Subject: New mower for steep gardens

Hello,

We sell and service robotic lawn mowers. Our dealers keep losing customers whose gardens are steep and rough: two-wheel-drive machines slip there and get stuck. We need a four-wheel-drive robotic lawn mower, about 3,000 a year.

It should keep lawns of up to 5,000 m² and climb 55% slopes. All four wheels must stay on the ground when one of them stands on a 50 mm hump. It should cut at least 320 mm wide, with the height set without tools anywhere from 35 to 65 mm, and run four hours on a charge.

It works alone around families. The blade must stand still within 2 s of the stop control being pressed or the machine being lifted. It must notice an obstacle and back off.

One person has to carry it, so 20 kg at most with its battery. Our garden shelters take 900 x 600 x 450 mm (length, width, height), at any cutting height.

It lives outdoors from spring to autumn and gets hosed down: IP45. Owners are not gentle. Please allow for 360 N upward where it is lifted, 150 N against the front, 200 N pressed on its highest point and 250 N on the stop control.

It must work with our existing station and boundary wire. The mower reverses onto two slim sprung fingers, 100 mm long, 44 mm apart between centres and 160 mm above the ground. They deliver 10 A to a 25.2 V lithium pack.

Regards,
Product management

# The design

**What a 55% slope asks of four wheels**

I start at the brief's limit, 20 kg or 196 N. A 55% slope is 28.8°, so the pull is 196 x 0.482 = 94.5 N. Grass adds perhaps a tenth of the wheel load, 17 N. I need 112 N, continuously.

I want large rear wheels for rough ground, 326 mm across. A 42 mm planetary gear motor at 150:1 gives 9 N·m rated, so two of them push with 2 x 9 / 0.163 = 110 N. That just fails. Front wheels of 120 mm with 1.5 N·m each add 2 x 1.5 / 0.06 = 50 N, which makes 160 N. The front drive is therefore needed for force as well as grip.

A rigid frame is the simplest layout, but on a 50 mm hump it stands on three wheels. With a rear wheel in the air, 55 + 50 = 105 N is left, again too little. Sprung wheels would cure that, but they let the cutting height wander. I split the mower into two bodies instead, joined by a passive roll joint on the long axis at rear axle height. It turns 10° each way. Over the narrower front track of 320 mm that takes up 56 mm.

Across the slope, the front track would tip only with the centre of mass above 160 / 0.55 = 290 mm. The battery, the wheel motors and the blade motor all lie well below that.

The joint is a stainless tube, 25 mm outside and 19 inside, in two flanged plastic bushes. Its bore carries the loom, so no cable hangs between the bodies. When someone lifts the tail and the nose comes clear, about 8 kg hangs 0.28 m ahead of the joint, or 22 N·m. Even on the thinnest groove, 22.6 over 19 mm, that is under 40 MPa. Rubber buffers on the clamp cap end the roll against ledges on the rear tub.

**Turning without tearing the turf**

Fixed wheels 489 mm apart would scrape sideways in every turn, and castors can't be driven. So the front wheels are both driven and steered. To turn about the middle of the rear axle they need atan(489/160) = 72°; I give them 90°, with hard stops at 96°.

A shaft or belt from the rear motors would have to cross both the roll joint and the steering axis. A gear motor inside each front hub avoids that, with its lead laid in a groove in the kingpin.

The tyre's middle stands under the kingpin, so steering only has to twist the contact patch. At 50 N on an 80 mm tyre that takes about 0.7 x 50 x 0.08 / 4 = 0.7 N·m. A worm gear motor of 0.9 N·m through 22 and 38 teeth gives 1.55 before losses. Its slip clutch lets go at 1.8 N·m, so a blow on the wheel spares the teeth. The angle is read on the pinion, which turns 166° each way to the stops, less than one turn in all.

The wheel hangs on one bent arm of 5 x 48 mm stainless. A 300 N landing at 46.5 mm offset is 14 N·m on a section modulus of 200 mm³, or 70 MPa.

**Blade and cutting height**

Between the axles there is room for a 360 mm blade. It is a four-pointed star of 1.5 mm hardened stainless 420, laser-cut, driven directly at 2,500 rpm. Its points are set down 8 mm, so the hub and screws run above the stubble. The tips stay about 75 mm inside the side skirts' outer faces, and a toothed comb guards the front down to 64 mm above the ground.

Small swinging knives would be lighter to stop, but they dull sooner on a large lawn. The star has about 0.004 kg·m². At 262 rad/s that is 1.05 N·m·s, so a mean 0.7 N·m stops it in 1.5 s. Shorting the motor's windings should give that.

For height I could lift the whole deck. I move the blade motor instead, on a 40 mm aluminium column in two bushes 73 mm apart, with two guide rods against turning. An M10 x 1.5 screw in an acetal nut locks itself, since its thread climbs only 3°. At 80 rpm it moves 2 mm/s. The cutting height runs from 30 to 75 mm. The motor hood rides on top, and a rubber bellows closes the gap below it. A press on the hood passes through the screw's head and the nut into the guide frame, and never loads the gear teeth.

**Being bumped, lifted and stopped**

At 34 rpm the mower runs at 0.58 m/s and carries 3 J. Two bumper springs, 16 to 65 N each over 24 mm, take 1.9 J, and the braked wheels take the rest. Magnets on the bumper's pins leave their Hall switches on contact. Each front wheel drops 5 mm when lifted, which works another switch and brakes the blade after 0.1 s. Lifting the tail leaves the front wheels down at first, so a ribbon switch under the handle's grip stops the mower too.

The handle is screwed under the tub's tail and leaves the hand 45 x 110 mm. 360 N at the grip prises about the tail's edge: 360 x 34 / 14 = 870 N, shared by four 4.2 mm screws. Four gussets carry the tail. The station's fingers pass under the grip to two stainless plates on the tub's rear wall.

The stop button works through a relay and a latch, with no controller involved. After 2.5 mm its skirt lands on the cover, so a blow doesn't reach the switch.

**Making it**

At 3,000 a year the shells deserve injection moulds: they are full of bosses, ribs and wells that formed sheet couldn't give. Gloss ASA faces the sun, glass-filled PP makes the deck, PC-ABS the tub, and glass-filled nylon the guide frame and other loaded brackets. They need draft and even walls, mostly 2.5 to 3 mm, and most have rounded rib roots. Flat brackets are laser-cut, since they then need no tool. Shafts, column and motor housing are turned, and each of the motor's bearing seats is bored in one chucking with the bore or spigot that aligns it. Motors, battery, bearings, seals and switches are bought.

Nine boards sit in the two dry bodies. The motors' current limits add up to 26.8 A, behind a 30 A fuse.

Both bodies are built open, joined, and wired through the tube. Then the front cover, carriage, bumper, rear cover and rear wheels go on, and the blade comes last. For service the blade comes off with four screws from below. With the hood off, the bellows unbuttoned, the lift and blade motors unplugged and the blade motor taken off its column, four more screws free the carriage from above.

**Check against the brief**

The model below still lacks the rear lift switches, parking brakes, wider obstacle sensing and lower blade guards asked for here; all four hold up its release.

- Slope 55%: the drives' force is met, 160 N against 112. Uphill the front wheels carry little weight and may not put down their full 50 N, so the climb itself is to be tested on wet grass.
- 50 mm hump: met, 56 mm at the front and more at the rear.
- Cutting width: met, 360 mm. Height: met, 30 to 75 mm.
- Four hours: 25.2 x 13.8 = 348 Wh at 65 W average is 5.3 h, and allows 87 W for four hours. A pack of 260 Wh would last just 4.0 h, with nothing left for its ageing. Constant climbing will still fall short, as it takes 112 x 0.58 = 65 W at the wheels alone; to be tested, with the draw on steep lawns measured. If that averages above 87 W, the pack must grow.
- 5,000 m²: 0.58 m/s x 0.36 m covers 3,000 m² in four hours before overlap, so two charges pass 6,000. Real coverage to be tested.
- Blade stop in 2 s: about 1.6 s expected after the stop button or a lifted nose; to be tested. It is missed when the tail is raised by anything but the handle, which only the tilt sensor notices. The rear wheels must get lift switches too, braking the blade like the front ones; how their motor seats can give and stay sealed has to be worked out.
- Obstacles: sensed by the bumper; to be tested at corners. Missed elsewhere: the bumper spans 400 mm of the mower's 522, and no switch feels a touch on the skirts' outer edges, or on the tail in reverse. Both places need contact switches.
- Children near the blade: not safe yet. The comb and skirts end about 65 mm above the ground and the tips run as low as 30, so a hand or foot can pass beneath. Lower guards that still clear rough ground have to be worked out, then tried with the probes of IEC 60335-2-107.
- Mass: 18.7 kg as modelled, 1.9 of it the battery, which leaves 1.3 kg for the brakes, switches and guards still to come; to be weighed.
- Shelter: met, 816 x 522 mm, and 358 mm high, rising to 398 at the highest cut.
- IP45: to be tested. The long sponge-strip seams are the likeliest leak, and the front body must breathe through a mesh vent because the bellows pumps air.
- The four hand and knock loads: each has a direct path; to be tested.
- Station: fit met, plates centred 44 mm apart at 160 mm, and 70 mm in from the grip's rear edge, where 100 mm fingers reach. The contacts' heating at 10 A is to be measured. Boundary wire: two pick-up coils in the nose; to be tested.

One weakness is my own choice: there is no parking brake. Switched off on a steep bank, the mower is held only by gear friction, and that needs a trial. It could roll into a child, so all four wheels must get spring-applied brakes: the rear pair to hold the full 94.5 N, since nose uphill the front wheels carry little, and the front pair half of it, since nose downhill the rear wheels carry only about half the weight and would slide if braked alone. Only 9 mm are free behind the rear motors and 4 mm behind the front ones, so the brakes' place has to be worked out, and what their current costs in running time.

design.py (build123d, millimetres) builds the pieces and their assembly, and ends with product, the parts list, where each made piece names the folder of its shop programs. Its other words: bodies: what moves as one, the first standing still; joins: how the copies of a body hold; joints: a tree, each at 0 in the pose drawn; stops: copies that meet at the end of a range; couples: gears, screws, belts and cables; rolls: how it runs on the floor; springs: their two ends; cables: drawn only; order: each copy with the way it comes from, and how far; show: about six seconds of the product at work; along: threaded on before the wire is fixed; yearly: how many are made in a year; spec: the ratings, loads, sizes and flows of such a product; drives: what moves each axis; tools: tool points with their payload. Part 1 of 5:

FILE: design.py
"""Jointed four-wheel-drive robotic mower. x runs rearward from the rear axle; the robot's left side is -y."""
import math
from functools import cache

from build123d import *


SIDES = (-1, 1)  # left, right


def both_sides(half):
    """A plan that is symmetric about y = 0, from the corners (x, y, radius) of one side, front to rear."""
    return [(x, -y, r) for x, y, r in half] + [c for c in half[::-1] if c[1]]


def oblong(x0, x1, y0, y1, r=0):
    return [(x0, y0, r), (x1, y0, r), (x1, y1, r), (x0, y1, r)]


def pairs(*spots):
    """Each (x, y, ...) on both sides."""
    return [(x, side * y, *rest) for x, y, *rest in spots for side in SIDES]


def polar(r, angle, centre=(0, 0)):
    return centre[0] + r * math.cos(math.radians(angle)), centre[1] + r * math.sin(math.radians(angle))


def circle_of(r, count, start=0, centre=(0, 0)):
    return [polar(r, start + k * 360 / count, centre) for k in range(count)]


# ---- Axes
AXLE_Z = 163  # rear axle, and the body joint
WHEEL_Y = 238  # outer face of the rear wheels
BLADE_X = -283
KING_X, KING_Y = -489, 160  # steering axes
FRONT_R = 60  # front tyres
ROLL = 10  # body joint, each way
STEER, STEER_STOP = 90, 96  # each way: as driven, and to the stops
CUT, CUT_LOW, CUT_HIGH = 35, 30, 75  # cutting height: as set, least, most
BUMP = 24  # bumper's travel
DROP = 5  # of a front wheel that leaves the ground

# ---- Mouldings in general
WALL, THIN = 3, 2.5
DRAFT, RIB_DRAFT = 1.5, 0.6
SHUT_OFF = 3  # lean of an open edge, beside which the mould's halves close on each other
CORNER, ROOT, TIGHT_ROOT = 1.5, 0.75, 0.6  # inside radii: between walls; at the roots of ribs and bosses; where those stand close
GATE_ROOM = 0.6  # left free over a gate's vestige
LEAD_IN = (2, 20)  # at the mouth of an O-ring's bore, ISO 3601-2: length, angle
FULL = 999  # a corner as round as its sides allow
PILOT = {2.2: 1.7, 2.9: 2.3, 3.5: 2.8, 4.2: 3.3}  # cored holes for thread-forming screws
CLEAR = {2.2: 2.7, 2.9: 3.4, 3.5: 4, 4.2: 4.8, 3: 3.4, 4: 4.5, 5: 5.5, 6: 6.6}
TOWER_BORE, TOWER_FLOOR = 8.6, 2.5  # the well that a 3.5 screw sits in
K5 = 0.004  # a bearing's seat on a shaft, over the radius
CIRCLIPS = {10: (9.6, 1, 3.3, 1.8, 1.5, 2.4), 15: (14.3, 1, 3.6, 2.2, 1.7, 3.3), 25: (23.9, 1.2, 4.4, 3, 2, 4.2)}  # DIN 471: groove, thickness, lug, back, hole, gap

# ---- Rear wheels: z = 0 is the ring's face, +z points outward
TYRE_MID, TYRE_HALF, TYRE_BORE, TYRE_CROWN, TYRE_WALL = -33, 33.5, 134.5, 158, 2.5
TREAD_PITCHES, SIDEWALL_BEAD = 34, 143.5
TYRE_STRETCH, DRUM_KEYS, DRUM_KEY_R, DRUM_KEY_HALF = 1, 16, 137.6, 1.6  # the beads are stretched over the drum and keyed to it
TREAD_ROWS = [(0, 0, 12, 12), (16.5, 0.5, 8.5, 11), (-16.5, 0.5, 8.5, 11)]  # off the middle, stagger, length, width
RING_IN, RING_OUT, RING_SCREWS = 115.3, 140, circle_of(124, 8)
DISH_R, DISH_FLOOR = 112.5, -31
RING_BOSS_END, PLATE_Z = -18, -63
RING_BOSS_HOLE = 9.5  # in the disc, with play for the shrinkage of both
SOCKET_D, SOCKET_Z, SOCKET_LENGTH, SOCKET_FLANGE, WHEEL_HEX = 24, -58, 29.5, (29, 2), 14  # hexagon socket
SOCKET_END, WHEEL_WASHER = SOCKET_Z + SOCKET_LENGTH, (6.4, 30, 1.5)
HUB_CAP_D, HUB_CAP_TOP, HUB_CAP_FOOT = 46, -19.5, -28
NIBS, NIB_SPAN, BARB = 4, 28, 0.5  # the wheel caps' catches

# ---- Front wheels: z = 0 is the tyre's middle, +z points outward
FRONT_HALF, FRONT_CROWN, FRONT_PITCHES = 40, 56.5, 16
FRONT_ROWS = [(6.5, 0, 9, 11, 2), (20, 0.5, 9, 12, 10), (32, 0, 9, 10, 36)]  # off the middle, stagger, length, width, lean
RIM_R, RIM_KEYS, RIM_KEY_R, RIM_WEB = 35.5, 8, 43, 30
RIM_BEARING = (50, 65, 7)  # thin section bearing 6810
RIM_BEARING_Z = -37
DOME_R, DOME_TOP, FRONT_CAP_D, FRONT_CAP_SEAT, DOME_FLOOR = 39, 50, 40, 35, 42
DOME_SCREWS = circle_of(12.5, 3, 90)
RIM_HEX, RIM_FLANGE = 12, (18, 1.5)  # the steel socket in the rim's hub
SOCKET_TOP = DOME_FLOOR - THIN + RIM_FLANGE[1]

# ---- Rear body
SEAM_Z = 198  # where the cover meets the tub
REAR_PLAN = both_sides([(-54, 86, 12), (-59, 104, 12), (-59, 146, 12), (102, 146, 30), (140, 102, 20), (140, 60, 8), (122, 55, 8)])  # its tail, notched for the hand
CROWN_X, CROWN_Z = 8, 160  # axis of the cover's arch
CROWN = [(101, 154.5, 100), (150, 146.5, 0)]  # (y, radius, blend): band under the trim, shoulder
BAY_HALF, BAY_Z = 75, 303  # the sunk middle, under console and lid
SCREEN_X, SCREEN_TILT, SCREEN_BED = 40, 30, 90  # where the screen's bed begins
SCREEN = (84, 64, 6)
TUB_PLAN = both_sides([(-48, 120, 14), (84, 120, 24), (112, 88, 20)])
TUB_FLOOR = 72
COVER_SCREWS = pairs((-40, 131, 272), (92, 130, 250))  # x, y, where tower and boss meet
GASKET, STRIP = 2.2, 3  # the gap at the seams, and the sponge strip that is squeezed into it
MOTOR_Y, MOTOR_PILOT, MOTOR_FLANGE = 150, 46, (72, 5.5)  # the rear gears' seat
MOTOR_SCREWS, SHAFT_END = circle_of(30, 4, 45), WHEEL_Y + SOCKET_END - MOTOR_Y - 0.3
PIVOT_X, PIVOT_BARREL, PIVOT_SCREWS = -62, 38, circle_of(27, 4, 45)  # the body joint's seat
BATTERY = (27, 95, 71, 83)  # x from and to, half width, height
STRAP_SCREWS, STRAP_Z = pairs((61, 86)), 93
STRAP_PAD = (26, 100, 3)  # sponge, squeezed to 2
TUB_RIBS = (-22.5, 22.5)  # y; behind the body joint
SHELF_GUSSETS = pairs((107, 64, 137, 70), (86, 109, 130.5, 55))  # beside the handle's arms: x in the wall, y, x at the shelf's edge, depth
GUSSET_T, GUSSET_TOE = 4, 6  # the toe runs out into the shelf
VENT, VENT_HOLE, REAR_VENT = (12, 0.4), 4, (104, 117)
TRAY_Z, TRAY_SCREWS = 210, pairs((-18, 131), (68, 131))
HANDLE_X, HANDLE_Y, HANDLE_DEPTH = (117, 167, 182), (67, 106), 20  # root, grip from and to; arms from and to
HANDLE_SCREWS, HANDLE_LEAD, HANDLE_DRAIN, GRIP_SWITCH = pairs((126, 74), (126, 98)), (126, 86), (153, 84), (8, 104, 3)
LEAD_HOLE = 10  # passes a sensor's plug
MAIN_SWITCH, MAIN_TRAVEL = (25, -52), 2.5  # under the lid
STOP_COIL = (24, 1.2)  # the button's spring: outside, wire
STOP_X, STOP_D, STOP_TOP, STOP_TRAVEL, STOP_HOLE = -6, 43, 320, 2.5, 16.2
STOP_HEAD, STOP_SKIRT, STOP_COLLAR = 6, 39, (45, 311.2)  # the head's height, the skirt's diameter; the collar round it: diameter, top
CONSOLE_FRONT, CONSOLE_HALF, CONSOLE_Z, PANEL_HALF, PANEL_END = -57, 73, 310, 32, 19
CONSOLE_SCREWS, RAIN_STUDS = pairs((-44, 66)), pairs((-37, 4))
HINGE_X, HINGE_Z, KNUCKLE, HINGE_PIN = -38, 310, (42, 62, 8), 3  # knuckle: y from and to, diameter
LID_R, LID_SKIRT, LID_FRONT, LID_END, LID_OPEN = 161, 7, -29.5, 128, 85
TRIM_Y, TRIM_SPAN = (77.5, 90), (-23.5, 52)  # degrees rearward from upright
FENDER_Y, FENDER_HALF, FENDER_EDGE, FENDER_CROWN, FENDER_WALL = 196.5, 38, 174, 182, 2.2
FENDER_SPAN, FENDER_STAYS, FENDER_PARTING, STAY_SCREW_R = (-10, 80), (5, 62), 175.8, 168
STAY_Y, STAY_T = MOTOR_Y + MOTOR_FLANGE[1], 3

# ---- Deck
DECK_TOP, STEP_Z, SKIRT_Z, SKIRT_FOOT, STRIP_FOOT, BAND_FOOT = 194, 160, 137, 78, 65, 149
DECK_DRAFT, DOME_DRAFT, ARCH_Z, ARCH_HALF, TAIL_FOOT = 2.5, 14, 136, 197, 122
DOME_BLEND, SKIRT_FRONT, SKIRT_NOTCH = 3, -414, 94  # the skirt's front corner is cut back to the strip, up to this height
BAND_PLAN = both_sides([(-557, 0, 600), (-547, 150, 200), (-545, 203, 5), (-505, 207, FULL), (-441, 210, 36), (-438, 90, 50), (-340, 90, 0)])
DOME_PLAN = both_sides([(-425, 112, 20), (-335, 133, FULL), (-215, 132, FULL), (-135, 120, FULL), (-76, 72, 30)])  # at the step
STEP_PLAN = both_sides([(-430, 208, 8), (-400, 221, FULL), (-305, 226, FULL), (-166, 211, 8), (-165, 164, 6), (-140, 146, 10), (-104, 122, FULL), (-70, 74, 30)])  # at the skirt's foot
SKIRT_PLAN = both_sides([(-422, 205, 4), (-392, 247, FULL), (-305, 256, FULL), (-169, 260.4, 6)])
PERFORATION, PERFORATION_PITCH = 6, 10.5
SLOT_W, SLOT_PITCH, SLOT_SPAN = 6.4, 12.5, (-392, -92)
SPRUE_X = -340
CROSS_RIBS = [(-325, 77), (-240, 77), (-195, 70)]  # x, half length: they end short of the perforations
DECK_PLAY = 1.6  # round the housing's sleeves and the collars' screws: deck and housing shrink differently
DECK_SCREWS = pairs((-372, 62), (-165, 50))  # housing to deck
STRIP_SCREWS = pairs((-372, 234), (-280, 240), (-190, 242))
STRIP_TOWER = 112
COMB_R, COMB_SPAN, COMB_TOP, COMB_ROOT, COMB_TIP, COMB_GAPS = 190, 62, 135, 84, 64, 30
COMB_SCREWS = [(*polar(176, 180 + a, (BLADE_X, 0)), z) for a, z in ((-52, COMB_TOP), (-15, 168), (15, 168), (52, COMB_TOP))]

# ---- Front housing and cover
COVER_PLAN = both_sides([(-580, 0, 300), (-572, 55, 15), (-550, 68, 15), (-541, 140, 300), (-519, 206, 28), (-446, 208, 30), (-444, 89, 56), (-300, 86, FULL), (-88, 68, 12)])
HOUSING_PLAN = both_sides([(-555, 0, 600), (-541, 140, 300), (-519, 206, 28), (-446, 208, 30), (-444, 89, 56), (-300, 86, FULL), (-88, 68, 12)])
COVER_ARCH, COVER_SKIRT = [(-590, 240), (-330, 258), (-75, 246)], 13  # side view of its top
COVER_SEAM = (5, 1.4, 0.6)  # the line round its top: from the edge, width, depth
SPINE_PLAN = both_sides([(-536, 0, 200), (-531, 52, 28), (-400, 73, FULL), (-106, 54, 12)])
SPINE_TOP, SPINE_DRAFT = 283, 7
SPINE_LINE = [(-570, 255), (-365, SPINE_TOP, FULL), (-150, SPINE_TOP, 200), (-90, 275)]
BADGE_PLAN, BADGE_AT = both_sides([(-39, 25, 8), (22, 35, 10), (42, 0, 14)]), -473
PLINTH = (5, 3)  # under the badge: margin, height
COVER_TOWERS = pairs((-526, 100, 224), (-448, 100, 230), (-345, 45, 256), (-140, 37, 256))
HOUSING_FLOOR = DECK_TOP + WALL
LOOM_HOLE, FRONT_VENT = (-152, 20), (-118, 0)  # the loom's x and diameter

# ---- Bumper
BUMPER_X, BUMPER_R, BUMPER_DEPTH, BUMPER_HALF, BUMPER_Z = -634, 660, 26, 200, (157, 207)
ARM_Y, ARM_Z, ARM_END = (187.8, 191.6), (165, 188), -540
MOUNT_X, MOUNT_STEP, MOUNT_END, MOUNT_HALF, MOUNT_Z = -565, -551.5, -520, 64, (158, 204)
TONGUE_HALF, TONGUE_Z, TONGUE_END, SLEEVE_X = 45, 196.5, -579, -582  # the tongue runs in the mount's sleeve
GUIDE_PINS, PIN_D, PIN_X = pairs((172, 35)), 8, (-628, -512)  # (z, y)
PIN_SEAT, PIN_PLAY = 7.9, (0.6, 4.5)  # the mount's slots, front and rear, let the bumper swing 5 degrees when a corner is struck
PIN_BOSS_END, BUMPER_COIL = -614, (14, 1.5)  # the springs: outside, wire
MOUNT_SCREWS = pairs((-535, 54), (-535, 15))
BUMP_SENSORS, BUMP_SENSOR_Z, BUMP_LEAD_X = pairs((-508, 35)), 185, -464.5
APRON_TOP = both_sides([(-627, 0, FULL), (-598, 140, 6), (-562, 96, 10), (-508, 92, 6)])
APRON_FOOT = both_sides([(-609, 0, FULL), (-594, 96, 6), (-562, 89, 10), (-511, 88, 6)])
APRON_Z, APRON_STEP = (102, 155), -580
APRON_LUG, APRON_SCREWS = (-601, -584, 8, 192, 2), pairs((168, 76), (186, 76))  # x from and to, half width, top, wall; (z, y)
APRON_HOLES = pairs((-575, 40, 8), (-523, 35, 18))  # x, y, diameter: drains, and the way to the pins' clips

# ---- Body joint
PIVOT_D, PIVOT_BORE, PIVOT_TUBE = 25, 19, (-132, -6)
PIVOT_BUSH, PIVOT_FLANGE, PIVOT_END = (25, 28, 21.5), (66, 5), -12
SADDLE_HALF, SADDLE_RIBS = 19, (-94, -110, -126)
SADDLE_PLAN = oblong(-172, -80, -SADDLE_HALF, SADDLE_HALF, 5)
SADDLE_SCREWS = pairs((-98, 22.5), (-122, 22.5))
PIVOT_SEAL = (11, 35, 2.8)  # the barrel's O-ring: from the flange, root, width
PIVOT_GROOVE = (22.6, 3.4)  # the middle rib stands in it
BUFFER, BUFFER_AT, BUFFER_Z = (12, 4, 10.1), (-61, 50), 158.3
WING_PLAN = both_sides([(-130, 28, 5), (-92, 28, 5), (-92, 59, 5), (-53.5, 59, 4), (-53.5, 41, 4), (-65, 41, 6), (-76, 25, 10)])  # the cap's flange, with a wing for each buffer
WING_RIB = [(-92, SADDLE_HALF, 4), (-74.5, 42, 6), (-74.5, 55, FULL), (-70, 55, FULL), (-70, 40.5, 10), (-86.5, SADDLE_HALF, CORNER)]  # under a wing, from the cap's side to just ahead of the tub's ledge
WING_CORES = pairs((-88.5, SADDLE_HALF, 3, 7))  # hollow the ribs' roots: x, y, diameter, depth
LEDGE_GUSSET = 30  # depth of the gussets under the ledges that the buffers meet
SADDLE_DRAIN = (-135, 5)  # in the cap's floor, under the tube's mouth: x, diameter

# ---- Hood and bellows
NECK_PLAN = both_sides([(-328, 45, 43), (-168, 45, 16)])
NECK_FOLDS, FOLD_DEPTH, FOLD_WALL = 6, 11, 0.9
NECK_SEAT, NECK_LIP, NECK_RIM = 5.5, 3, (8, 4)  # the lip under the hood's floor; the cover's opening: inside the folds, thickness
NECK_FOOT = 6.8  # where the bellows' foot begins; outside it the lowest flank clears the cover's gate
HOOD_Z, GATE_PAD = 311, 1.6
HOOD_PLAN = both_sides([(-349, 48, 8), (-330, 66, 8), (-176, 66, 8), (-160, 50, 8)])
HOOD_ARCH = [(-355, 330), (-240, 344), (-155, 339)]
CAP_FOOT = both_sides([(-332, 44, 5), (-318, 59, 5), (-184, 59, 5), (-170, 45, 5)])
CAP_TOP = both_sides([(-305, 28, 5), (-295, 38, 5), (-200, 38, 5), (-190, 28, 5)])
CAP_ARCH, CAP_Z = [(-340, 350), (-240, 358), (-160, 353)], (328, 360)
CAP_RIBS_FRONT, CAP_RIBS_SIDE, CAP_RIBS_CORNER = [-28.5 + 9.5 * k for k in range(7)], [-298 + 10.5 * k for k in range(11)], (0.25, 0.75)
HOOD_SCREWS, HOOD_SEAT, CAP_PEGS = pairs((-298, 33), (-200, 33)), (336, 344), pairs((-272, 29), (-226, 29))
PEG_D, PEG_SLEEVE, PEG_FLOOR = 4.4, (4, 8, 6), 336  # the cap's pegs stick in rubber sleeves

# ---- Cutting height
BLADE_T, BLADE_SET = 1.5, 8  # the blade's points are set down by this, so that only they touch the grass
BLADE_Z = CUT + BLADE_SET + BLADE_T  # its top, at the hub
COLUMN_D, COLUMN_BORE, COLUMN_BUSH, COLUMN_FOOT, WIPER = 40, 34, (40, 44, 14), BLADE_Z + 75, (40, 46, 4)
COLUMN_SEAL, COLUMN_GROOVE = (3, 37.7, 2), (9, 38, 4.2)  # over its foot, root, width: for an O-ring, and for the set screws
COLUMN_SCREW_Z, COLUMN_SCREWS, SOCKET_R = COLUMN_FOOT + COLUMN_GROOVE[0] + COLUMN_GROOVE[2] / 2, [(1, 0, 0), (0, -1, 0)], 25.5
WIPER_Z = HOUSING_FLOOR - COLUMN_BUSH[2] + 2 - WIPER[2]
HEAD_D, HEAD_LENGTH, HEAD_SCREWS = 58, 12, circle_of(24.5, 4, 45)
GUIDE_RODS, ROD_D, ROD_FOOT, ROD_BUSH, ROD_THREAD = pairs((-232, 22)), 10, 204, (10, 12, 15), 11.5
SCREW_X, SCREW_D, SCREW_PITCH, SCREW_FOOT, SCREW_HEAD, SCREW_BORE, SCREW_GRUB = -198, 10, 1.5, 208, (16, 13), 9, 3.5
NUT = (16, 18, 52, 4)  # body diameter and length, flange length and thickness
NUT_SCREWS, NUT_ACCESS = pairs((0, 21)), 7
FRAME_PLAN, FRAME_FOOT, FRAME_TOP = oblong(-314, -178, -36, 36, 12), 209, 270
FRAME_SCREWS, FRAME_PEGS = pairs((-298, 44), (-196, 44)), [(-289, -44), (-205, -44)]
PEG, PEG_SLOT = 4, 5.2  # the holes for the housing's locating pegs; the length of the guide frame's far one
MOULDED_PRESS, REAMED_PRESS = 0.1, 0.02  # how much smaller a seat is than its bush
LIFT_LEAD, LIFT_HOLE = (-252, 22), 17  # where the leads rise to the hood; it passes their plugs
BLADE_PLUG = (14, 210, 270)  # hangs in the column: diameter, z from and to
HOME_SENSOR, HOME_FINGER = (-255, -27), 287
HALL_SENSOR, HALL_HOLES = (12, 26, 6), (-9, 9)

# ---- Blade and its motor: z = 0 is the blade's top
BLADE_D, BLADE_WAIST, BLADE_TIP, BLADE_EDGE, BLADE_BEVEL = 360, 62, 11, 62, 20
BLADE_KNEE, BLADE_SLOPE, BLADE_BEND = 90, 25, 3  # where the points begin to fall, how steeply, and the bends' radius
BLADE_SCREWS, BLADE_TURN = circle_of(19, 4, 45), -15
SPINDLE_D, SPINDLE_END, SPINDLE_THREAD, HUB_D, HUB_TOP = 12, 0.5 - BLADE_T, 11.5, 52, 12
CASE_D, CASE_Z, CASE_SCREWS, CASE_THREAD = 64, (13, 64), circle_of(28.5, 4, 45), 8
LOWER_BEARING_Z, UPPER_BEARING_Z, STATOR_Z, CAP_LID, CAP_SOCKET = 22, 64, 40, 70, 91
WAVE_WASHER = (17.8, 21.6, 0.3, 1.2)  # bore, outside, sheet, working height; 2.06 high when free
STATOR = (50, 14, 22, 35, 26)  # outside, stack, over the windings, bore, rotor's bore
MOTOR_LEAD = (14.5, 5.5)  # its hole in the cap: radius, diameter
KEY, KEY_SEAT, KEYWAY, KEY_Z = 4, 2.5, 1.8, (11, 21)  # DIN 6885: size, depth in shaft and hub

# ---- Steering: a unit's own frame has its origin on the floor under the kingpin, and +y outward
COLLAR_D, COLLAR_FOOT, COLLAR_SCREWS = 72, 137, circle_of(26, 4, 45)
KING_D, KING_TOP, KING_BUSH, KING_FLANGE = 15, 228, (15, 17, 17), (23, 1)
KING_COLLAR, KING_GROOVE, KING_KEY = 19, (4, 5.5), 1.5  # the hub motor's lead lies in the groove, under the gear's key
COLLAR_SPIGOT, COLLAR_TOP, KING_SLEEVE = 23.5, DECK_TOP + 1.5, 28.5  # the spigot stands in a sleeve of the housing
GEAR_TOP, DROP_MAGNET, DROP_SWITCH = 216.6, (15, 25, 5), (20, 0)  # the drop brings the ring's other pole before the switch, which lets go
ARM_T, ARM_TOP, ARM_IN, ARM_HALF, ARM_BEND, ARM_DISC = 5, 128, -44, 24, 6.5, 28
KING_GROOVE_END = ARM_TOP + 1 + KING_GROOVE[0] / 2  # centre of its round end, which leaves the collar a floor of 1
ARM_LEAD = 16  # passes the hub motor's plugs
TURN_RING_D, TURN_RING_SCREWS = 67, [(-20, 0), (20, 0)]
CUP_END, CUP_THREAD, CUP_SCREWS, HUB_MOTOR, HUB_SHAFT, HUB_SCREWS = 24, 7, circle_of(22.5, 4, 45), (36, 60), 8, circle_of(14, 4, 45)
HUB_SHAFT_END = SOCKET_TOP - 0.2 - (CUP_END - 4)  # from the gear's face
ARM_COVER_SCREWS, ARM_COVER_SEAT = circle_of(22.5, 2), 5
KING_SEAL, KING_SEAL_Z = (20, 35, 7), HOUSING_FLOOR + 1  # DIN 3760
MODULE, GEAR_TEETH, PINION_TEETH, GEAR_Z = 1.25, 38, 22, (206, 214)  # the pinion, whose angle is read, turns less than once from lock to lock
GEAR_RIM = 39.5  # runs under the steering plate, inside the tips of the lift switch's screws
STOP_LUG, STOP_BLOCK = (4.5, 21, 24.5, 201.5), (6, 15, 204.2)  # under the gear: half width, y from and to, foot; beside the seal's boss: width, y from, top
STEER_CENTRES, BACKLASH = MODULE * (GEAR_TEETH + PINION_TEETH) / 2, 0.3
STEER_PLATE_Z, STEER_PLATE_T, STEER_POSTS = 217, 3, [(-22, -42), (22, -42), (-22, -64), (22, -64)]
STEER_PEGS, WORM_PILOT = [(-22, -53), (22, -53)], (10, 2)
WORM_BOX, WORM_CAN, WORM_HOLES, WORM_SHAFT = (-15, 31, 16, 21.5), (24.4, 31), [(-9, -9), (-9, 9), (24, -9), (24, 9)], (6, 5.5)  # worm gear motor 46 x 32

# ---- Boards
BOARD_T, BOARD_Z, ANGLE_Z = 1.6, 205, 200.5
MAIN_BOARD, FRONT_BOARD, DRIVER_BOARD, ANGLE_BOARD = (100, 150), (70, 132), (64, 48), (-14, 14, -22, 8)
BOARD_EDGE, ANGLE_HOLES = 4, (-10.5, 10.5)  # holes from the edges
MAIN_AT, REAR_DRIVERS, STANDOFF = (25, 0), pairs((25, 102)), 8
FRONT_AT, FRONT_DRIVERS = (-502, 0), [(-430, -26, 0), (-430, 26, 0), (-368, 0, 90)]
COIL, COILS = (14, 24), pairs((-526, 80))
MAIN_PLUGS = {"battery": (42, -30), "thermistor": (42, -17), "charge": (40, 22), "loom": (8, 0), "bus": (9, 13.5), "left": (-24, -62), "right": (-24, 62), "stop": (-24, -30), "rain": (-22, 20),
              "screen": (20, 45), "switch": (22, -64), "grip": (42, 52)}
MAIN_FUSE, FUSE_PEG = (29, -46), 2.4
ANTENNA_BAY = (-10, 25)  # cut from the tray, round the radio's antenna: as far as x, half width
FRONT_PLUGS = {"loom": (28, 0), "bus": (19.5, 1), "blade": (9, -13), "lift": (9, 12), "home": (-5, 0),
               "hub": (12, 28), "bumper": (-4, 36), "steering": (13, 45), "angle": (0, 45), "drop": (-8, 57), "coil": (-18, 57)}  # the last six on both sides
DRIVER_PLUGS, ANGLE_PLUG = {"in": (-25, 0), "motor": (25, 0)}, (0, -18.5)

# ---- Sheet pieces
STRAP_T, STRAP_HALF, STRAP_BEND = 1.5, 14, 2
TRAY_T, STANDOFF_HOLE = 2, 4.2
CONTACT, CONTACT_Z, CONTACT_Y, CONTACT_STUD = (44, 32, 1.5), 160, 22, (4, 16)  # height, width, thickness; the stud's thread and length
STAY_HALF, STAY_END = 9.5, 173

# ---- Crimp ring terminal M4
RING_TERMINAL_HOLE = 4.3  # hole in the ring
RING_TERMINAL_B = 8.5  # ring's outer diameter
RING_TERMINAL_T = 0.8  # ring thickness
RING_TERMINAL_F = 7.8  # from the stud's axis to the sleeve
RING_TERMINAL_H = 10.5  # sleeve length
RING_TERMINAL_BARREL = 4.0  # barrel's outer diameter; its bore is BARREL - 2 T
RING_TERMINAL_BARRELL = 4.8  # barrel length
RING_TERMINAL_SLEEVE = 4.9  # sleeve diameter before crimping


# ======== Modelling aids
def rise(run, angle):
    return run * math.tan(math.radians(angle))


def outline(corners, inset=0):
    """The face within corners (u, v) or (u, v, radius), moved in by inset."""
    corners = [(*c, 0)[:3] for c in corners]
    if sum(a[0] * b[1] - b[0] * a[1] for a, b in zip(corners, corners[1:] + corners[:1])) < 0:
        corners.reverse()
    points, turns = [Vector(u, v) for u, v, _ in corners], []
    for k, here in enumerate(points):
        come, go = here - points[k - 1], points[(k + 1) % len(points)] - here
        a, b = come.normalized(), go.normalized()
        bend = math.atan2(a.cross(b).Z, a.dot(b))
        inward = Vector(-a.Y - b.Y, a.X + b.X).normalized()
        apex = here + inward * (inset / math.cos(bend / 2))
        if corners[k][2]:
            tangent, hand = math.tan(abs(bend) / 2), math.copysign(1, bend)
            r = max(min(corners[k][2], 0.48 * min(come.length, go.length) / tangent) - hand * inset, 0.5)
            turns.append([apex - a * r * tangent, apex + inward * hand * r * (1 / math.cos(bend / 2) - 1), apex + b * r * tangent])
        else:
            turns.append([apex])
    edges = []
    for k, turn in enumerate(turns):
        edges.append(Edge.make_line(turns[k - 1][-1], turn[0]))
        if len(turn) == 3:
            edges.append(Edge.make_three_point_arc(*turn))
    return Face(Wire(edges))


def prism(corners, z0, z1, inset=0, draft=0, on=Plane.XY):
    """The outline at z0, drawn up or down to z1 and leaning in by the draft on its way."""
    way = on.z_dir * math.copysign(1, z1 - z0)
    solid = Solid.extrude(on.offset(z0) * outline(corners, inset), way * abs(z1 - z0))
    if draft:
        walls = [f for f in solid.faces() if abs(f.normal_at().dot(way)) < 0.5]
        solid = solid.draft(walls, Plane(on.offset(z0).origin, z_dir=way), draft)
    return solid


def across(corners, y0, y1, inset=0, draft=0):
    """A side view (x, z), drawn from y0 to y1."""
    return prism(corners, -y0, -y1, inset, draft, Plane.XZ)


def along(corners, x0, x1, inset=0, draft=0):
    """A front view (y, z), drawn from x0 to x1."""
    return prism(corners, x0, x1, inset, draft, Plane.YZ)


def block(x0, x1, y0, y1, z0, z1, draft=0, r=0):
    return prism(oblong(x0, x1, y0, y1, r), z0, z1, draft=draft)


def rod(d, a, b, draft=0):
    """Round, d across at a, and growing by the draft toward b."""
    run = Vector(b) - Vector(a)
    plane = Plane(a, z_dir=run)
    return Solid.make_cone(d / 2, d / 2 + rise(run.length, draft), run.length, plane) if draft else Solid.make_cylinder(d / 2, run.length, plane)


def post(d, spot, z0, z1, draft=0):
    return rod(d, (*spot[:2], z0), (*spot[:2], z1), draft)


def turned(profile, inset=0):
    """A section (r, z), revolved about z."""
    return Solid.revolve(Plane.XZ * outline(profile, inset), 360, Axis.Z)


def boss(screw, spot, tip, root):
    return post(round(2 * screw + 0.5), spot, tip, root, RIB_DRAFT)


def pilot(screw, spot, mouth, floor):
    return post(PILOT[screw], spot, mouth, floor, -RIB_DRAFT)


def bush_seat(d, spot, z0, z1, press=MOULDED_PRESS):
    """Straight, and tight on the bush; with a lead-in at each end."""
    r = (d - press) / 2
    return Pos(*spot) * turned([(0, z0), (r + 0.4, z0), (r, z0 + 0.4), (r, z1 - 0.4), (r + 0.4, z1), (0, z1)])


def peg(spot, shoulder, root):
    """A post whose tip locates the piece that lies on its shoulder."""
    r = PEG / 2 - 0.03
    return Pos(*spot) * turned([(0, root), (r + 1.1, root), (r + 0.8, shoulder), (r, shoulder), (r, shoulder + 3), (r - 0.5, shoulder + 4), (0, shoulder + 4)])


def tower(spot, top, foot):
    """The outside of a screw well that rises from foot to meet a boss at top."""
    return post(TOWER_BORE + 4, spot, top, foot, RIB_DRAFT)


def tower_room(spot, top, foot):
    return post(TOWER_BORE, spot, top - math.copysign(TOWER_FLOOR, top - foot), foot, RIB_DRAFT)


def well(spot, top, foot):
    """A tower to the middle of its wall, where the halves of a mould meet."""
    return post(TOWER_BORE + 2, spot, top - math.copysign(1, top - foot), foot, RIB_DRAFT)


def tower_holes(spot, top, foot):
    return [tower_room(spot, top, foot), post(CLEAR[3.5], spot, top + math.copysign(1, top - foot), foot)]


def cut(*tools):
    add(list(tools), mode=Mode.SUBTRACT)


def keep(tool):
    add(tool, mode=Mode.INTERSECT)


def edges_of(part, test):
    """The outer edges of the faces that pass the test, less those between two of them."""
    edges = [e for f in part.faces() if test(f) for e in f.edges()]
    return [e for e in edges if edges.count(e) == 1]


def inside_corners(part, test=lambda middle: True):
    """The edges at which two faces meet in a sharp inside corner, and whose middle passes the test."""
    first, corners = {}, []
    for face in part.faces():
        for edge in face.edges():
            other = first.setdefault(edge, face)
            if other is not face and test(middle := edge @ 0.5) and face.normal_at(middle).cross(other.normal_at(middle)).dot(edge % 0.5) < -0.7:
                corners.append(edge)
    return corners


def faces_up(face):
    return face.normal_at().Z > 0.5


def round_topped(room):
    """A hollow with its upper edges rounded."""
    return room.fillet(CORNER, edges_of(room, lambda f: f.normal_at().Z > 0.2))


def on_boss(point, size, spots):
    """True on the outside of the bosses for screws of this size."""
    return any(PILOT[size] < math.dist((point.X, point.Y), s[:2]) < 2 * size for s in spots)


def place(point, z_dir=(0, 0, 1), x_dir=None):
    return Location(Plane(point, x_dir=x_dir, z_dir=z_dir))


# ======== Rear wheels
def tread_block(r, off, length, width, lean=0, height=9, draft=14):
    """A block whose top lies at radius r, with a sunk middle."""
    top = place((r, 0, off), (math.cos(math.radians(lean)), 0, math.sin(math.radians(lean))), (0, 1, 0))
    knob = prism(oblong(-length / 2, length / 2, -width / 2, width / 2), 0, -height, 1, -draft)
    return top * knob.cut(prism(oblong(-length / 2, length / 2, -width / 2, width / 2), 1, -0.7, 2.4 - rise(1, draft - 14), draft))


def tyre_section():
    bead = TYRE_HALF - 3.5
    half = [(TYRE_BORE - TYRE_STRETCH, bead, 0), (RING_OUT + GATE_ROOM, bead, 0), (RING_OUT + GATE_ROOM, TYRE_HALF, 0), (TYRE_CROWN - 4, TYRE_HALF, 6)]
    return half + [(TYRE_CROWN + 1, 0, FULL)] + [(r, -u, f) for r, u, f in half[::-1]]


def make_rear_tyre():
    """Hollow and open to the rim, so that it gives over bumps."""
    side = TYRE_HALF - TYRE_WALL
    room = [(TYRE_BORE - 2, side - 3.5, 0), (RING_OUT + 2, side - 3.5, 0), (RING_OUT + 4, side, 0), (TYRE_CROWN - 3.7 - TYRE_WALL, side, 3)]
    shoulder = [(146, TYRE_HALF - 2), (146, TYRE_HALF + 0.6), (155, TYRE_HALF + 0.6), (160, TYRE_HALF - 4), (161, TYRE_HALF - 10), (154, TYRE_HALF - 11.5)]
    with BuildPart() as tyre:
        add(turned(tyre_section()))
        add([turned([(SIDEWALL_BEAD + r, hand * (TYRE_HALF + u)) for r, u in ((-1.4, -0.5), (-0.4, 0.6), (0.4, 0.6), (1.4, -0.5))]) for hand in SIDES])
        for off, stagger, length, width in TREAD_ROWS:
            with PolarLocations(0, TREAD_PITCHES, 90 + stagger * 360 / TREAD_PITCHES):
                add(tread_block(AXLE_Z - 0.1 - abs(off) / 20, off, length, width, height=6.5))
        for hand in SIDES:
            lug = across([(r, hand * u) for r, u in shoulder], -4.5, 4.5).cut(across([(r + 3.4, hand * (u + 1.6)) for r, u in shoulder[:3]] + [(155, hand * (TYRE_HALF - 1.2))], -1.5, 1.5))
            with PolarLocations(0, TREAD_PITCHES, 90):
                add(lug)
        cut(turned(room + [(TYRE_CROWN + 0.9 - TYRE_WALL, 0, FULL)] + [(r, -u, f) for r, u, f in room[::-1]]))
        with PolarLocations(0, DRUM_KEYS):
            cut(block(TYRE_BORE - 3, DRUM_KEY_R + GATE_ROOM, -DRUM_KEY_HALF, DRUM_KEY_HALF, -TYRE_HALF, TYRE_HALF))
    return tyre.part


def make_wheel_disc():
    hub, back, foot = SOCKET_D / 2, DISH_FLOOR - WALL, SOCKET_Z + SOCKET_FLANGE[1]
    with BuildPart() as disc:
        add(turned([(hub, foot), (hub, SOCKET_END), (hub + 2.1, SOCKET_END), (hub + 2.2, DISH_FLOOR, 0.5),
                    (DISH_R - 3.5, DISH_FLOOR, 9), (DISH_R, 0, 1), (RING_IN - 1, 0), (RING_IN - 0.9, -WALL, ROOT), (TYRE_BORE - 0.7, -WALL), (TYRE_BORE, PLATE_Z),
                    (TYRE_BORE - 2.6, PLATE_Z), (TYRE_BORE - 3.6, -2 * WALL, CORNER), (DISH_R + 2.4, -2 * WALL, CORNER), (DISH_R - 0.8, back, 12), (hub + 3.6, back), (hub + 3, foot)]))
        with PolarLocations(0, 8, 22.5):  # ribs behind the dish
            add(block(hub + 2, DISH_R - 14, -1.1, 1.1, back + 0.5, SOCKET_Z + 4, RIB_DRAFT))
        fillet(inside_corners(disc.part), ROOT)
        with PolarLocations(0, DRUM_KEYS):
            add(block(TYRE_BORE - 2, DRUM_KEY_R, -DRUM_KEY_HALF, DRUM_KEY_HALF, PLATE_Z, -WALL, RIB_DRAFT))
        cut(*[post(RING_BOSS_HOLE, s, 0, -10) for s in RING_SCREWS])
    return disc.part


def make_wheel_ring():
    with BuildPart() as ring:
        add(turned([(RING_IN, -WALL), (RING_OUT, -WALL), (RING_OUT, 0, 0.8), (RING_IN + 0.1, 0)]))
        add([boss(3.5, s, RING_BOSS_END, -WALL) for s in RING_SCREWS])
        cut(*[pilot(3.5, s, RING_BOSS_END, -3.5) for s in RING_SCREWS], *[post(7.5, s, -1.2, 1, 5) for s in RING_SCREWS])
    return ring.part


def make_wheel_plate():
    """Closes the wheel on its inner side; with the ring, it keeps the tyre on the drum."""
    with BuildPart() as plate:
        add(turned([(22, PLATE_Z - WALL), (RING_OUT - 0.1, PLATE_Z - WALL, 0.8), (RING_OUT, PLATE_Z), (22.1, PLATE_Z)]))
        add([tower(s, RING_BOSS_END, PLATE_Z) for s in RING_SCREWS])
        cut(*[h for s in RING_SCREWS for h in tower_holes(s, RING_BOSS_END, PLATE_Z - WALL)])
    return plate.part


def wheel_socket_section():
    r, bore, (flange, t) = SOCKET_D / 2 + 0.04, WHEEL_HEX / 2 - 1, SOCKET_FLANGE
    return chamfered((bore, 0), (flange / 2, 0, 0.5), (flange / 2, t), (r, t), (r, SOCKET_LENGTH, 0.5), (bore, SOCKET_LENGTH))


def make_wheel_socket():
    """Knurled outside, and pressed into the disc, which lies between its flange and the washer."""
    with BuildPart() as socket:
        add(turned(wheel_socket_section()))
        with BuildSketch():
            RegularPolygon(WHEEL_HEX / 2, 6, major_radius=False)
        extrude(amount=SOCKET_LENGTH, mode=Mode.SUBTRACT)
    return socket.part


def nibs(section):
    """Short arcs of a section (r, z), evenly spaced."""
    return [Solid.revolve((Plane.XZ * outline(section)).rotate(Axis.Z, (k + 0.5) * 360 / NIBS - NIB_SPAN / 2), NIB_SPAN, Axis.Z) for k in range(NIBS)]


def make_hub_cap():
    """Stands on the wheel's washer; four fingers snap under the washer's rim."""
    r, roof, rim, seat = HUB_CAP_D / 2, HUB_CAP_TOP - 2, WHEEL_WASHER[1] / 2, SOCKET_END + WHEEL_WASHER[2]
    with BuildPart() as cap:
        add(turned([(0, HUB_CAP_TOP), (r - 0.3, HUB_CAP_TOP, 2), (r, HUB_CAP_FOOT), (r - 1.8, HUB_CAP_FOOT), (r - 2.1, roof), (9.6, roof), (9.4, seat), (8.1, seat), (7.9, roof), (0, roof)]))
        add(nibs([(rim - 0.05, roof), (rim + 0.1, SOCKET_END + 0.1), (rim - BARB, SOCKET_END - BARB), (rim - BARB, SOCKET_END - 0.9), (rim + 0.3, SOCKET_END - 2.1), (rim + 1.4, SOCKET_END - 2.1), (rim + 1.6, roof)]))
    return cap.part


# ======== Front wheels
def front_tyre_section():
    half = [(RIM_R + 0.2, FRONT_HALF - 3, 0), (RIM_KEY_R + GATE_ROOM, FRONT_HALF - 3, 0), (RIM_KEY_R + GATE_ROOM + 0.1, FRONT_HALF, 0), (FRONT_CROWN - 3, FRONT_HALF, 12)]
    return half + [(FRONT_CROWN + 0.8, 0, FULL)] + [(r, -u, f) for r, u, f in half[::-1]]


def make_front_tyre():
    with BuildPart() as tyre:
        add(turned(front_tyre_section()))
        add(turned(oblong(FRONT_CROWN - 3, FRONT_CROWN + 0.9, -0.5, 0.5)))  # seam round the crown
        for off, stagger, length, width, lean in FRONT_ROWS:
            for hand in SIDES:
                with PolarLocations(0, FRONT_PITCHES, 90 + stagger * 360 / FRONT_PITCHES):
                    add(tread_block(FRONT_R - 0.25 - off ** 2 / 300, hand * (off + lean / 12), length - 0.8, width - 0.8, hand * lean / 1.4, 6, 24))
        with PolarLocations(0, RIM_KEYS):  # slots for the rim's keys
            cut(block(RIM_R - 2, RIM_KEY_R - 0.5, -1.6, 1.6, -FRONT_HALF, FRONT_HALF))
    return tyre.part


def make_front_rim():
    seat, inner, outer = RIM_BEARING[1] / 2, -FRONT_HALF, FRONT_HALF - 3
    shoulder = RIM_BEARING_Z + RIM_BEARING[2]
    with BuildPart() as rim:
        add(turned([(0, RIM_WEB), (RIM_R - 1.3, RIM_WEB), (RIM_R, inner + 3), (RIM_KEY_R, inner + 3), (RIM_KEY_R + 0.1, inner), (seat + 0.5, inner), (seat + 0.17, RIM_BEARING_Z), (seat + 0.1, shoulder),
                    (seat - 0.8, shoulder), (seat - 1.5, RIM_WEB - WALL, CORNER), (0, RIM_WEB - WALL)]))
        with PolarLocations(0, RIM_KEYS):
            add(block(RIM_R - 2.6, RIM_KEY_R - 0.7, -1.55, 1.55, inner + 3, RIM_WEB, RIB_DRAFT))
        add([post(RIM_HEX + 8, (0, 0), DOME_FLOOR - THIN, RIM_WEB, 1)] + [boss(2.9, s, DOME_FLOOR - THIN, RIM_WEB) for s in DOME_SCREWS])
        fillet(inside_corners(rim.part, lambda p: abs(p.Z - shoulder) > 0.1), TIGHT_ROOT)  # all but the bearing's seat
        cut(*[pilot(2.9, s, DOME_FLOOR, RIM_WEB - 1) for s in DOME_SCREWS])
        cut(hexagon(RIM_HEX, 0, DOME_FLOOR))
    return rim.part


def hexagon(flats, z0, z1):
    return prism([(u, v, 0.5) for u, v in circle_of(flats / math.sqrt(3), 6)], z0, z1)


def rim_socket_body(z0, z1):
    return hexagon(RIM_HEX + 0.08, z0, z1)


def rim_socket_bore(z0, z1):
    return flatted(HUB_SHAFT + 0.05, HUB_SHAFT - 0.95, z0, z1)


def make_rim_socket():
    """Sintered; takes the shaft's small flat, and passes the torque to the rim through a hexagon that is pressed in."""
    foot, shoulder = RIM_WEB - WALL, DOME_FLOOR - THIN
    with BuildPart() as socket:
        add([rim_socket_body(foot, shoulder), post(RIM_FLANGE[0], (0, 0), shoulder, SOCKET_TOP)])
        cut(rim_socket_bore(foot, SOCKET_TOP))
    return socket.part

def make_front_dome():
    """Keeps the tyre on the rim; its screws lie under the cap."""
    seat, foot, bore = FRONT_CAP_SEAT / 2, FRONT_HALF - 3, RIM_FLANGE[0] / 2 + 0.3
    with BuildPart() as dome:
        add(turned([(RIM_KEY_R, foot), (RIM_KEY_R - 0.1, foot + 2.2), (DOME_R, foot + 2.2), (DOME_R - 0.5, foot + 5.5, 1.5), (31, DOME_TOP - 2.4, FULL), (seat + 3, DOME_TOP), (seat + 0.1, DOME_TOP), (seat, DOME_TOP - 2.6),
                    (seat + 0.5, DOME_TOP - 2.6), (seat + 0.45, DOME_TOP - 4), (seat - 0.2, DOME_FLOOR),
                    (bore, DOME_FLOOR), (bore, DOME_FLOOR - THIN), (seat + 2.2, DOME_FLOOR - THIN), (seat + 2.5, DOME_TOP - THIN), (30, DOME_TOP - 4.8, FULL), (DOME_R - 2.8, foot + 4), (DOME_R - 2.5, foot)]))
        cut(*[post(CLEAR[2.9], s, foot, DOME_TOP) for s in DOME_SCREWS])
    return dome.part


def make_front_cap():
    """Its four nibs snap into the dome's groove."""
    r, seat, catch = FRONT_CAP_D / 2, FRONT_CAP_SEAT / 2 - 0.1, DOME_TOP - 2.65
    with BuildPart() as cap:
        add(turned([(0, DOME_TOP + 3), (r / 2, DOME_TOP + 3, FULL), (r - 0.1, DOME_TOP + 1.8, 0.8), (r, DOME_TOP), (seat, DOME_TOP), (seat, catch),
                    (seat - 0.4, DOME_TOP - 5), (seat - 1.4, DOME_TOP - 5), (seat - 1.5, DOME_TOP + 0.3), (0, DOME_TOP + 0.6)]))
        add(nibs([(seat - 0.8, catch), (seat + BARB, catch), (seat + BARB - 0.05, DOME_TOP - 3.3), (seat - 0.5, DOME_TOP - 4.9), (seat - 0.8, DOME_TOP - 4.9)]))
    return cap.part


def flatted(d, over_flat, z0, z1):
    """A shaft or bore with one flat, which faces +x."""
    return post(d, (0, 0), z0, z1).cut(block(over_flat - d / 2, d, -d, d, z0 - 1, z1 + 1))


# ======== Rear body
def about_crown(section, start=-90, span=180, centre=(CROWN_X, CROWN_Z), inset=0):
    """A section (y, radius), swept over the top about a cross axis; angles run rearward from upright."""
    axis = Axis((centre[0], 0, centre[1]), (0, 1, 0))
    return Solid.revolve((Pos(centre[0], 0, centre[1]) * Plane.YZ.location * outline(section, inset)).rotate(axis, start), span, axis)


def screen_bed():
    """The plane that the screen lies on."""
    x, z = polar(SCREEN_BED / 2, -SCREEN_TILT, (SCREEN_X, BAY_Z))
    return Pos(x, 0, z) * Rot(0, SCREEN_TILT, 0)


def under_crown(inset):
    return about_crown([(-y, r - inset, f) for y, r, f in CROWN[::-1]] + [(y, r - inset, f) for y, r, f in CROWN] + [(CROWN[1][0], 20, 0), (-CROWN[1][0], 20, 0)])


def over_bay(inset):
    bed_end = polar(SCREEN_BED, -SCREEN_TILT, (SCREEN_X, BAY_Z))
    return across([(-80, BAY_Z), (SCREEN_X, BAY_Z), bed_end, (160, 205), (160, 340), (-80, 340)], -160, 160, -inset)


def between_shoulders(inset):
    return prism(oblong(-100, 180, -BAY_HALF + 3, BAY_HALF - 3), 190, 350, rise(10, DRAFT) - inset, -DRAFT)


@cache
def rear_cover_form(inset):
    with BuildPart() as form:
        add(prism(REAR_PLAN, SEAM_Z - bool(inset), 330, inset, DRAFT))
        keep(under_crown(inset))
        if not inset:
            fillet(edges_of(form.part, lambda f: f.geom_type != GeomType.PLANE and f.normal_at().Z > 0.2), 4)
        cut(over_bay(inset) & between_shoulders(inset))
        if not inset:
            fillet(inside_corners(form.part), CORNER)
    return form.part


def rear_cover_room():
    """Under the bay and under each shoulder, with all its upper edges rounded."""
    walls = prism(REAR_PLAN, SEAM_Z - 1, 330, WALL, DRAFT)
    arched = walls & under_crown(WALL)
    with BuildPart() as room:
        add(round_topped(walls - over_bay(WALL)))
        keep(between_shoulders(2 * WALL))
        keep(round_topped(arched))
        add([round_topped(shoulder) for shoulder in (arched - between_shoulders(WALL)).solids()])
    return room.part


def make_rear_cover():
    with BuildPart() as cover:
        add([boss(3.5, s, s[2], 320).cut(pilot(3.5, s, s[2], 320)) for s in COVER_SCREWS])
        keep(rear_cover_form(WALL / 2))
        add(rear_cover_form(0) - rear_cover_room())
        fillet(inside_corners(cover.part, lambda p: on_boss(p, 3.5, COVER_SCREWS)), ROOT)
        cut(*[post(STOP_HOLE, s, 290, 310) for s in ((STOP_X, 0), MAIN_SWITCH)], *[post(CLEAR[2.9], s, 290, 310) for s in CONSOLE_SCREWS], *[post(3.2, s, 290, 310) for s in RAIN_STUDS])
        cut(post(14, (screen_bed().position.X, 0), 260, 300))  # the screen's lead
    return cover.part


def tub_room(inset):
    with BuildPart() as room:
        add(prism(TUB_PLAN, SEAM_Z + 1, TUB_FLOOR + inset, inset, DRAFT))
        fillet(room.edges().group_by(Axis.Z)[0], 8 - inset)
    return room.part


def roll_stop_z():
    """Height of the ledges that the buffers meet at full roll."""
    return AXLE_Z + (BUFFER_Z - BUFFER[1] - AXLE_Z) * math.cos(math.radians(ROLL)) - (BUFFER_AT[1] + BUFFER[2] / 2) * math.sin(math.radians(ROLL))


def led_in(r):
    """The corners (r, z) of a bore's mouth at z = 0, which an O-ring enters along +z."""
    length, angle = LEAD_IN
    return [(0, 0), (r + rise(length, angle), 0), (r, length, 1)]


def motor_bore(side):
    seat, r, depth = MOTOR_PILOT / 2 + 0.05, MOTOR_PILOT / 2 - 0.3, 45
    return place((0, side * MOTOR_Y, AXLE_Z), (0, -side, 0), (0, 0, -1)) * turned([*led_in(seat), (seat, 8), (r + rise(depth - 8, 0.5), 8), (r, depth), (0, depth)])


def pivot_bore():
    r, depth = PIVOT_BARREL / 2 + 0.05, 26
    return place((PIVOT_X, 0, AXLE_Z), (1, 0, 0), (0, 0, -1)) * turned([*led_in(r + rise(depth - LEAD_IN[0], 0.5)), (r, depth), (0, depth)])


def contact_places():
    """On the tub's rear wall; +z points out of it and +x down it."""
    x = TUB_PLAN[2][0] - rise(SEAM_Z + 1 - CONTACT_Z, DRAFT)
    return [Pos(x, side * CONTACT_Y, CONTACT_Z) * Rot(0, 90 + DRAFT, 0) for side in SIDES]


def tub_moulding():
    shelf, floor, top = SEAM_Z - GASKET, TUB_FLOOR + WALL, SEAM_Z - GASKET - WALL
    (x0, x1, _, _), ledge = BATTERY, roll_stop_z()
    with BuildPart() as tub:
        add(tub_room(0))
        cut(block(-100, 200, -200, 200, shelf, 210))
        add(prism(REAR_PLAN, shelf, top, -0.1, DRAFT))
        fillet(inside_corners(tub.part), CORNER)
        for side in SIDES:  # seats of the wheel gears
            add(rod(MOTOR_PILOT + 6, (0, side * MOTOR_Y, AXLE_Z), (0, side * 110, AXLE_Z), RIB_DRAFT))
            add([rod(9, (u, side * MOTOR_Y, AXLE_Z + v), (u, side * 110, AXLE_Z + v), RIB_DRAFT) for u, v in MOTOR_SCREWS])
            add(along(oblong(side * BUFFER_AT[1] - 12, side * BUFFER_AT[1] + 12, ledge - 3.6, ledge + 0.1), -42, -68, draft=RIB_DRAFT))
            add([along(oblong(y - 1.4, y + 1.4, ledge - LEDGE_GUSSET, ledge - 2), -42, -66, draft=RIB_DRAFT) & across([(-40, ledge), (-68, ledge), (-45, ledge - LEDGE_GUSSET), (-40, ledge - LEDGE_GUSSET)], -70, 70) for y in (side * BUFFER_AT[1] - 8, side * BUFFER_AT[1] + 8)])
        for root, y, tip, depth in SHELF_GUSSETS:
            slope = across([(root, top), (tip + 1, top), (tip + 1 - GUSSET_TOE, top - GUSSET_TOE, FULL), (root, top - depth)], y - GUSSET_T, y + GUSSET_T)
            add(block(root, tip, y - GUSSET_T / 2, y + GUSSET_T / 2, top, top - depth, RIB_DRAFT) & slope)
        add(rod(PIVOT_BARREL + 8, (PIVOT_X, 0, AXLE_Z), (-40, 0, AXLE_Z), RIB_DRAFT))  # seat of the body joint
        add([rod(9, (PIVOT_X, u, AXLE_Z + v), (-40, u, AXLE_Z + v), RIB_DRAFT) for u, v in PIVOT_SCREWS])
        fillet(inside_corners(tub.part), TIGHT_ROOT)
        add([block(108, 112.4, y - 1.4, y + 1.4, top, CONTACT_Z - CONTACT[0] / 2, RIB_DRAFT) for _, y in pairs(*[(0, CONTACT_Y + u * (CONTACT[1] / 2 + 1.5)) for u in SIDES])])  # the contacts lie between these
        cut(tub_room(WALL), pivot_bore(), *[motor_bore(side) for side in SIDES])
        cut(*[rod(PILOT[4.2], (u, side * MOTOR_Y, AXLE_Z + v), (u, side * 121, AXLE_Z + v)) for u, v in MOTOR_SCREWS for side in SIDES])
        cut(*[rod(PILOT[4.2], (PIVOT_X, u, AXLE_Z + v), (-46.5, u, AXLE_Z + v)) for u, v in PIVOT_SCREWS])
        add(prism(REAR_PLAN, shelf, SEAM_Z + 4, WALL + 0.5, RIB_DRAFT) - prism(REAR_PLAN, SEAM_Z + 4, shelf, WALL + 2.3, RIB_DRAFT))  # lip inside the cover
        add([tower(s, s[2], shelf) for s in COVER_SCREWS] + [boss(3.5, s, TRAY_Z, shelf) for s in TRAY_SCREWS] + [boss(4.2, s, SEAM_Z + 12, shelf) for s in HANDLE_SCREWS])
        add([block(-50, -17, y - 2.1, y + 2.1, floor, shelf, RIB_DRAFT) & tub_room(WALL / 2) for y in TUB_RIBS])
        add([boss(4.2, s, STRAP_Z, floor) for s in STRAP_SCREWS])
        add([block(x - 1, x + 1, y - 12, y + 12, floor, floor + 12, RIB_DRAFT) for x, y in pairs((x0 - 1.3, 45), (x1 + 1.3, 45))])  # the battery's bay
        fillet(inside_corners(tub.part, lambda p: abs(p.Z - shelf) < 0.01 or tub_room(WALL - 0.1).is_inside(p)), ROOT)
        cut(*[h for s in COVER_SCREWS for h in tower_holes(s, s[2], top)], *[pilot(3.5, s, TRAY_Z, shelf) for s in TRAY_SCREWS], *[pilot(4.2, s, STRAP_Z, floor) for s in STRAP_SCREWS])
        cut(*[pilot(4.2, s, top, SEAM_Z + 10) for s in HANDLE_SCREWS], post(LEAD_HOLE, HANDLE_LEAD, top, shelf), post(VENT_HOLE, REAR_VENT, top, shelf))
    return tub.part


def make_rear_tub():
    with BuildPart() as tub:
        add(tub_moulding())
        cut(*[where * post(CLEAR[4], (0, 0), 1, -WALL - 1) for where in contact_places()])
    return tub.part


def console_form(inset):
    with BuildPart() as form:
        add([block(CONSOLE_FRONT + inset, HINGE_X + 5 - inset, a + inset, b - inset, BAY_Z - bool(inset), 320, DRAFT, 3.5 - inset) for a, b in ((-CONSOLE_HALF, -PANEL_HALF - 1), (PANEL_HALF + 1, CONSOLE_HALF))])
        keep(rod(2 * (LID_R + 1 - inset), (CROWN_X, -90, CROWN_Z), (CROWN_X, 90, CROWN_Z)))
        add(prism(both_sides([(CONSOLE_FRONT - 1, PANEL_HALF, 3), (PANEL_END, PANEL_HALF, 18)]), BAY_Z - bool(inset), CONSOLE_Z - inset, inset, DRAFT))
    return form.part


def knuckle_ways():
    y0, y1, d = KNUCKLE
    return [block(HINGE_X - d / 2 - 0.6, HINGE_X + 10, *sorted((side * (y0 - 0.3), side * (y1 + 0.3))), BAY_Z, 320, -RIB_DRAFT) for side in SIDES]


def hinge_bore(side, end):
    return rod(HINGE_PIN - 0.04, (HINGE_X, side * (KNUCKLE[0] - 3), HINGE_Z), (HINGE_X, side * end, HINGE_Z))


def stop_well():
    return post(STOP_SKIRT + 1, (STOP_X, 0), BAY_Z, 320, 1)


def make_console():
    """Carries the lid's hinges, the rain electrodes and the well of the stop button."""
    (y0, y1, _), well_r, roof = KNUCKLE, STOP_COLLAR[0] / 2 - 0.3, CONSOLE_Z - 2
    with BuildPart() as console:
        add(console_form(0))
        add(block(CONSOLE_FRONT + 1, HINGE_X + 4, -PANEL_HALF - 4, PANEL_HALF + 4, BAY_Z, BAY_Z + 4, DRAFT))
        cut(console_form(2))
        fillet(inside_corners(console.part, lambda p: p.Z > BAY_Z + 4.01), 1)
        for side in SIDES:
            a, b = sorted((side * (y0 - 2.3), side * (y1 + 2.3)))
            add(block(HINGE_X - 6.5, HINGE_X + 4, a, b, BAY_Z, 320, -RIB_DRAFT) & console_form(1))
        add([post(6, s, BAY_Z, 320, RIB_DRAFT) & console_form(1) for s in CONSOLE_SCREWS] + [post(7, s, BAY_Z, CONSOLE_Z - 1, RIB_DRAFT) for s in RAIN_STUDS])
        add(Pos(STOP_X, 0, 0) * turned([(0, BAY_Z), (well_r, BAY_Z), (well_r + 0.1, roof, 1), (well_r + 2.5, roof), (well_r + 2.5, roof + 0.5), (0, roof + 0.5)]) & console_form(1))
        add(post(STOP_COLLAR[0], (STOP_X, 0), STOP_COLLAR[1], CONSOLE_Z - 1, 10))
        cut(stop_well(), *knuckle_ways(), *[pilot(2.9, s, BAY_Z, BAY_Z + 8) for s in CONSOLE_SCREWS], *[post(3.2, s, CONSOLE_Z, BAY_Z, RIB_DRAFT) for s in RAIN_STUDS])
        cut(*[hinge_bore(side, 80) for side in SIDES])
        cut(*[post(1.4, (x, y), CONSOLE_Z - 0.5, CONSOLE_Z + 1, 10) for x, y in pairs(*[(-52 + 3.5 * i, 13 + 3.5 * j) for i in range(7) for j in range(5)])])  # dimpled grip
        cut(*[block(CONSOLE_FRONT - 3, -29, y - 0.6, y + 0.6, CONSOLE_Z - 0.6, CONSOLE_Z + 1, -10) for y in (-9.5, 9.5)])
    return console.part


def make_display_lid():
    y0, y1, d = KNUCKLE
    half, under = CONSOLE_HALF, LID_R - THIN
    with BuildPart() as lid:
        add(about_crown([(-half, LID_R - LID_SKIRT), (-half + 0.3, LID_R, 2.5), (half - 0.3, LID_R, 2.5), (half, LID_R - LID_SKIRT), (half - 2.2, LID_R - LID_SKIRT), (half - 2.6, under), (-half + 2.6, under), (-half + 2.2, LID_R - LID_SKIRT)], -30, 95))
        slot = PANEL_HALF + 1
        keep(prism(both_sides([(PANEL_END + 1, slot, 18), (LID_FRONT, slot, 0), (LID_FRONT, y0, 0), (HINGE_X, y0, 0), (HINGE_X, y1, 0), (LID_FRONT, y1, 0), (LID_FRONT, 80, 0), (LID_END - 25, 80, 0), (LID_END, 55, 20)]), 220, 330))
        add([rod(d, (HINGE_X, side * y0, HINGE_Z), (HINGE_X, side * y1, HINGE_Z)) for side in SIDES])
        add([block(HINGE_X, HINGE_X + d / 2, *sorted((side * y0, side * y1)), HINGE_Z, HINGE_Z + d / 2) for side in SIDES])
        cut(rod(HINGE_PIN + 0.2, (HINGE_X, -80, HINGE_Z), (HINGE_X, 80, HINGE_Z)))
    return lid.part


def make_trim_strip():
    """Lies about y = 0, with its middle upright."""
    half, r = (TRIM_Y[1] - TRIM_Y[0]) / 2, CROWN[0][1]
    span = TRIM_SPAN[1] - TRIM_SPAN[0]
    reach = r * math.sin(math.radians(span / 2))
    with BuildPart() as strip:
        add(about_crown([(-half, r), (-half + 0.4, r + 2.4, 1.2), (half - 0.4, r + 2.4, 1.2), (half, r)], -span / 2 - 3, span + 6, (0, 0)))
        keep(block(-reach - 1, reach + 1, -20, 20, 100, 170, 3))
    return strip.part
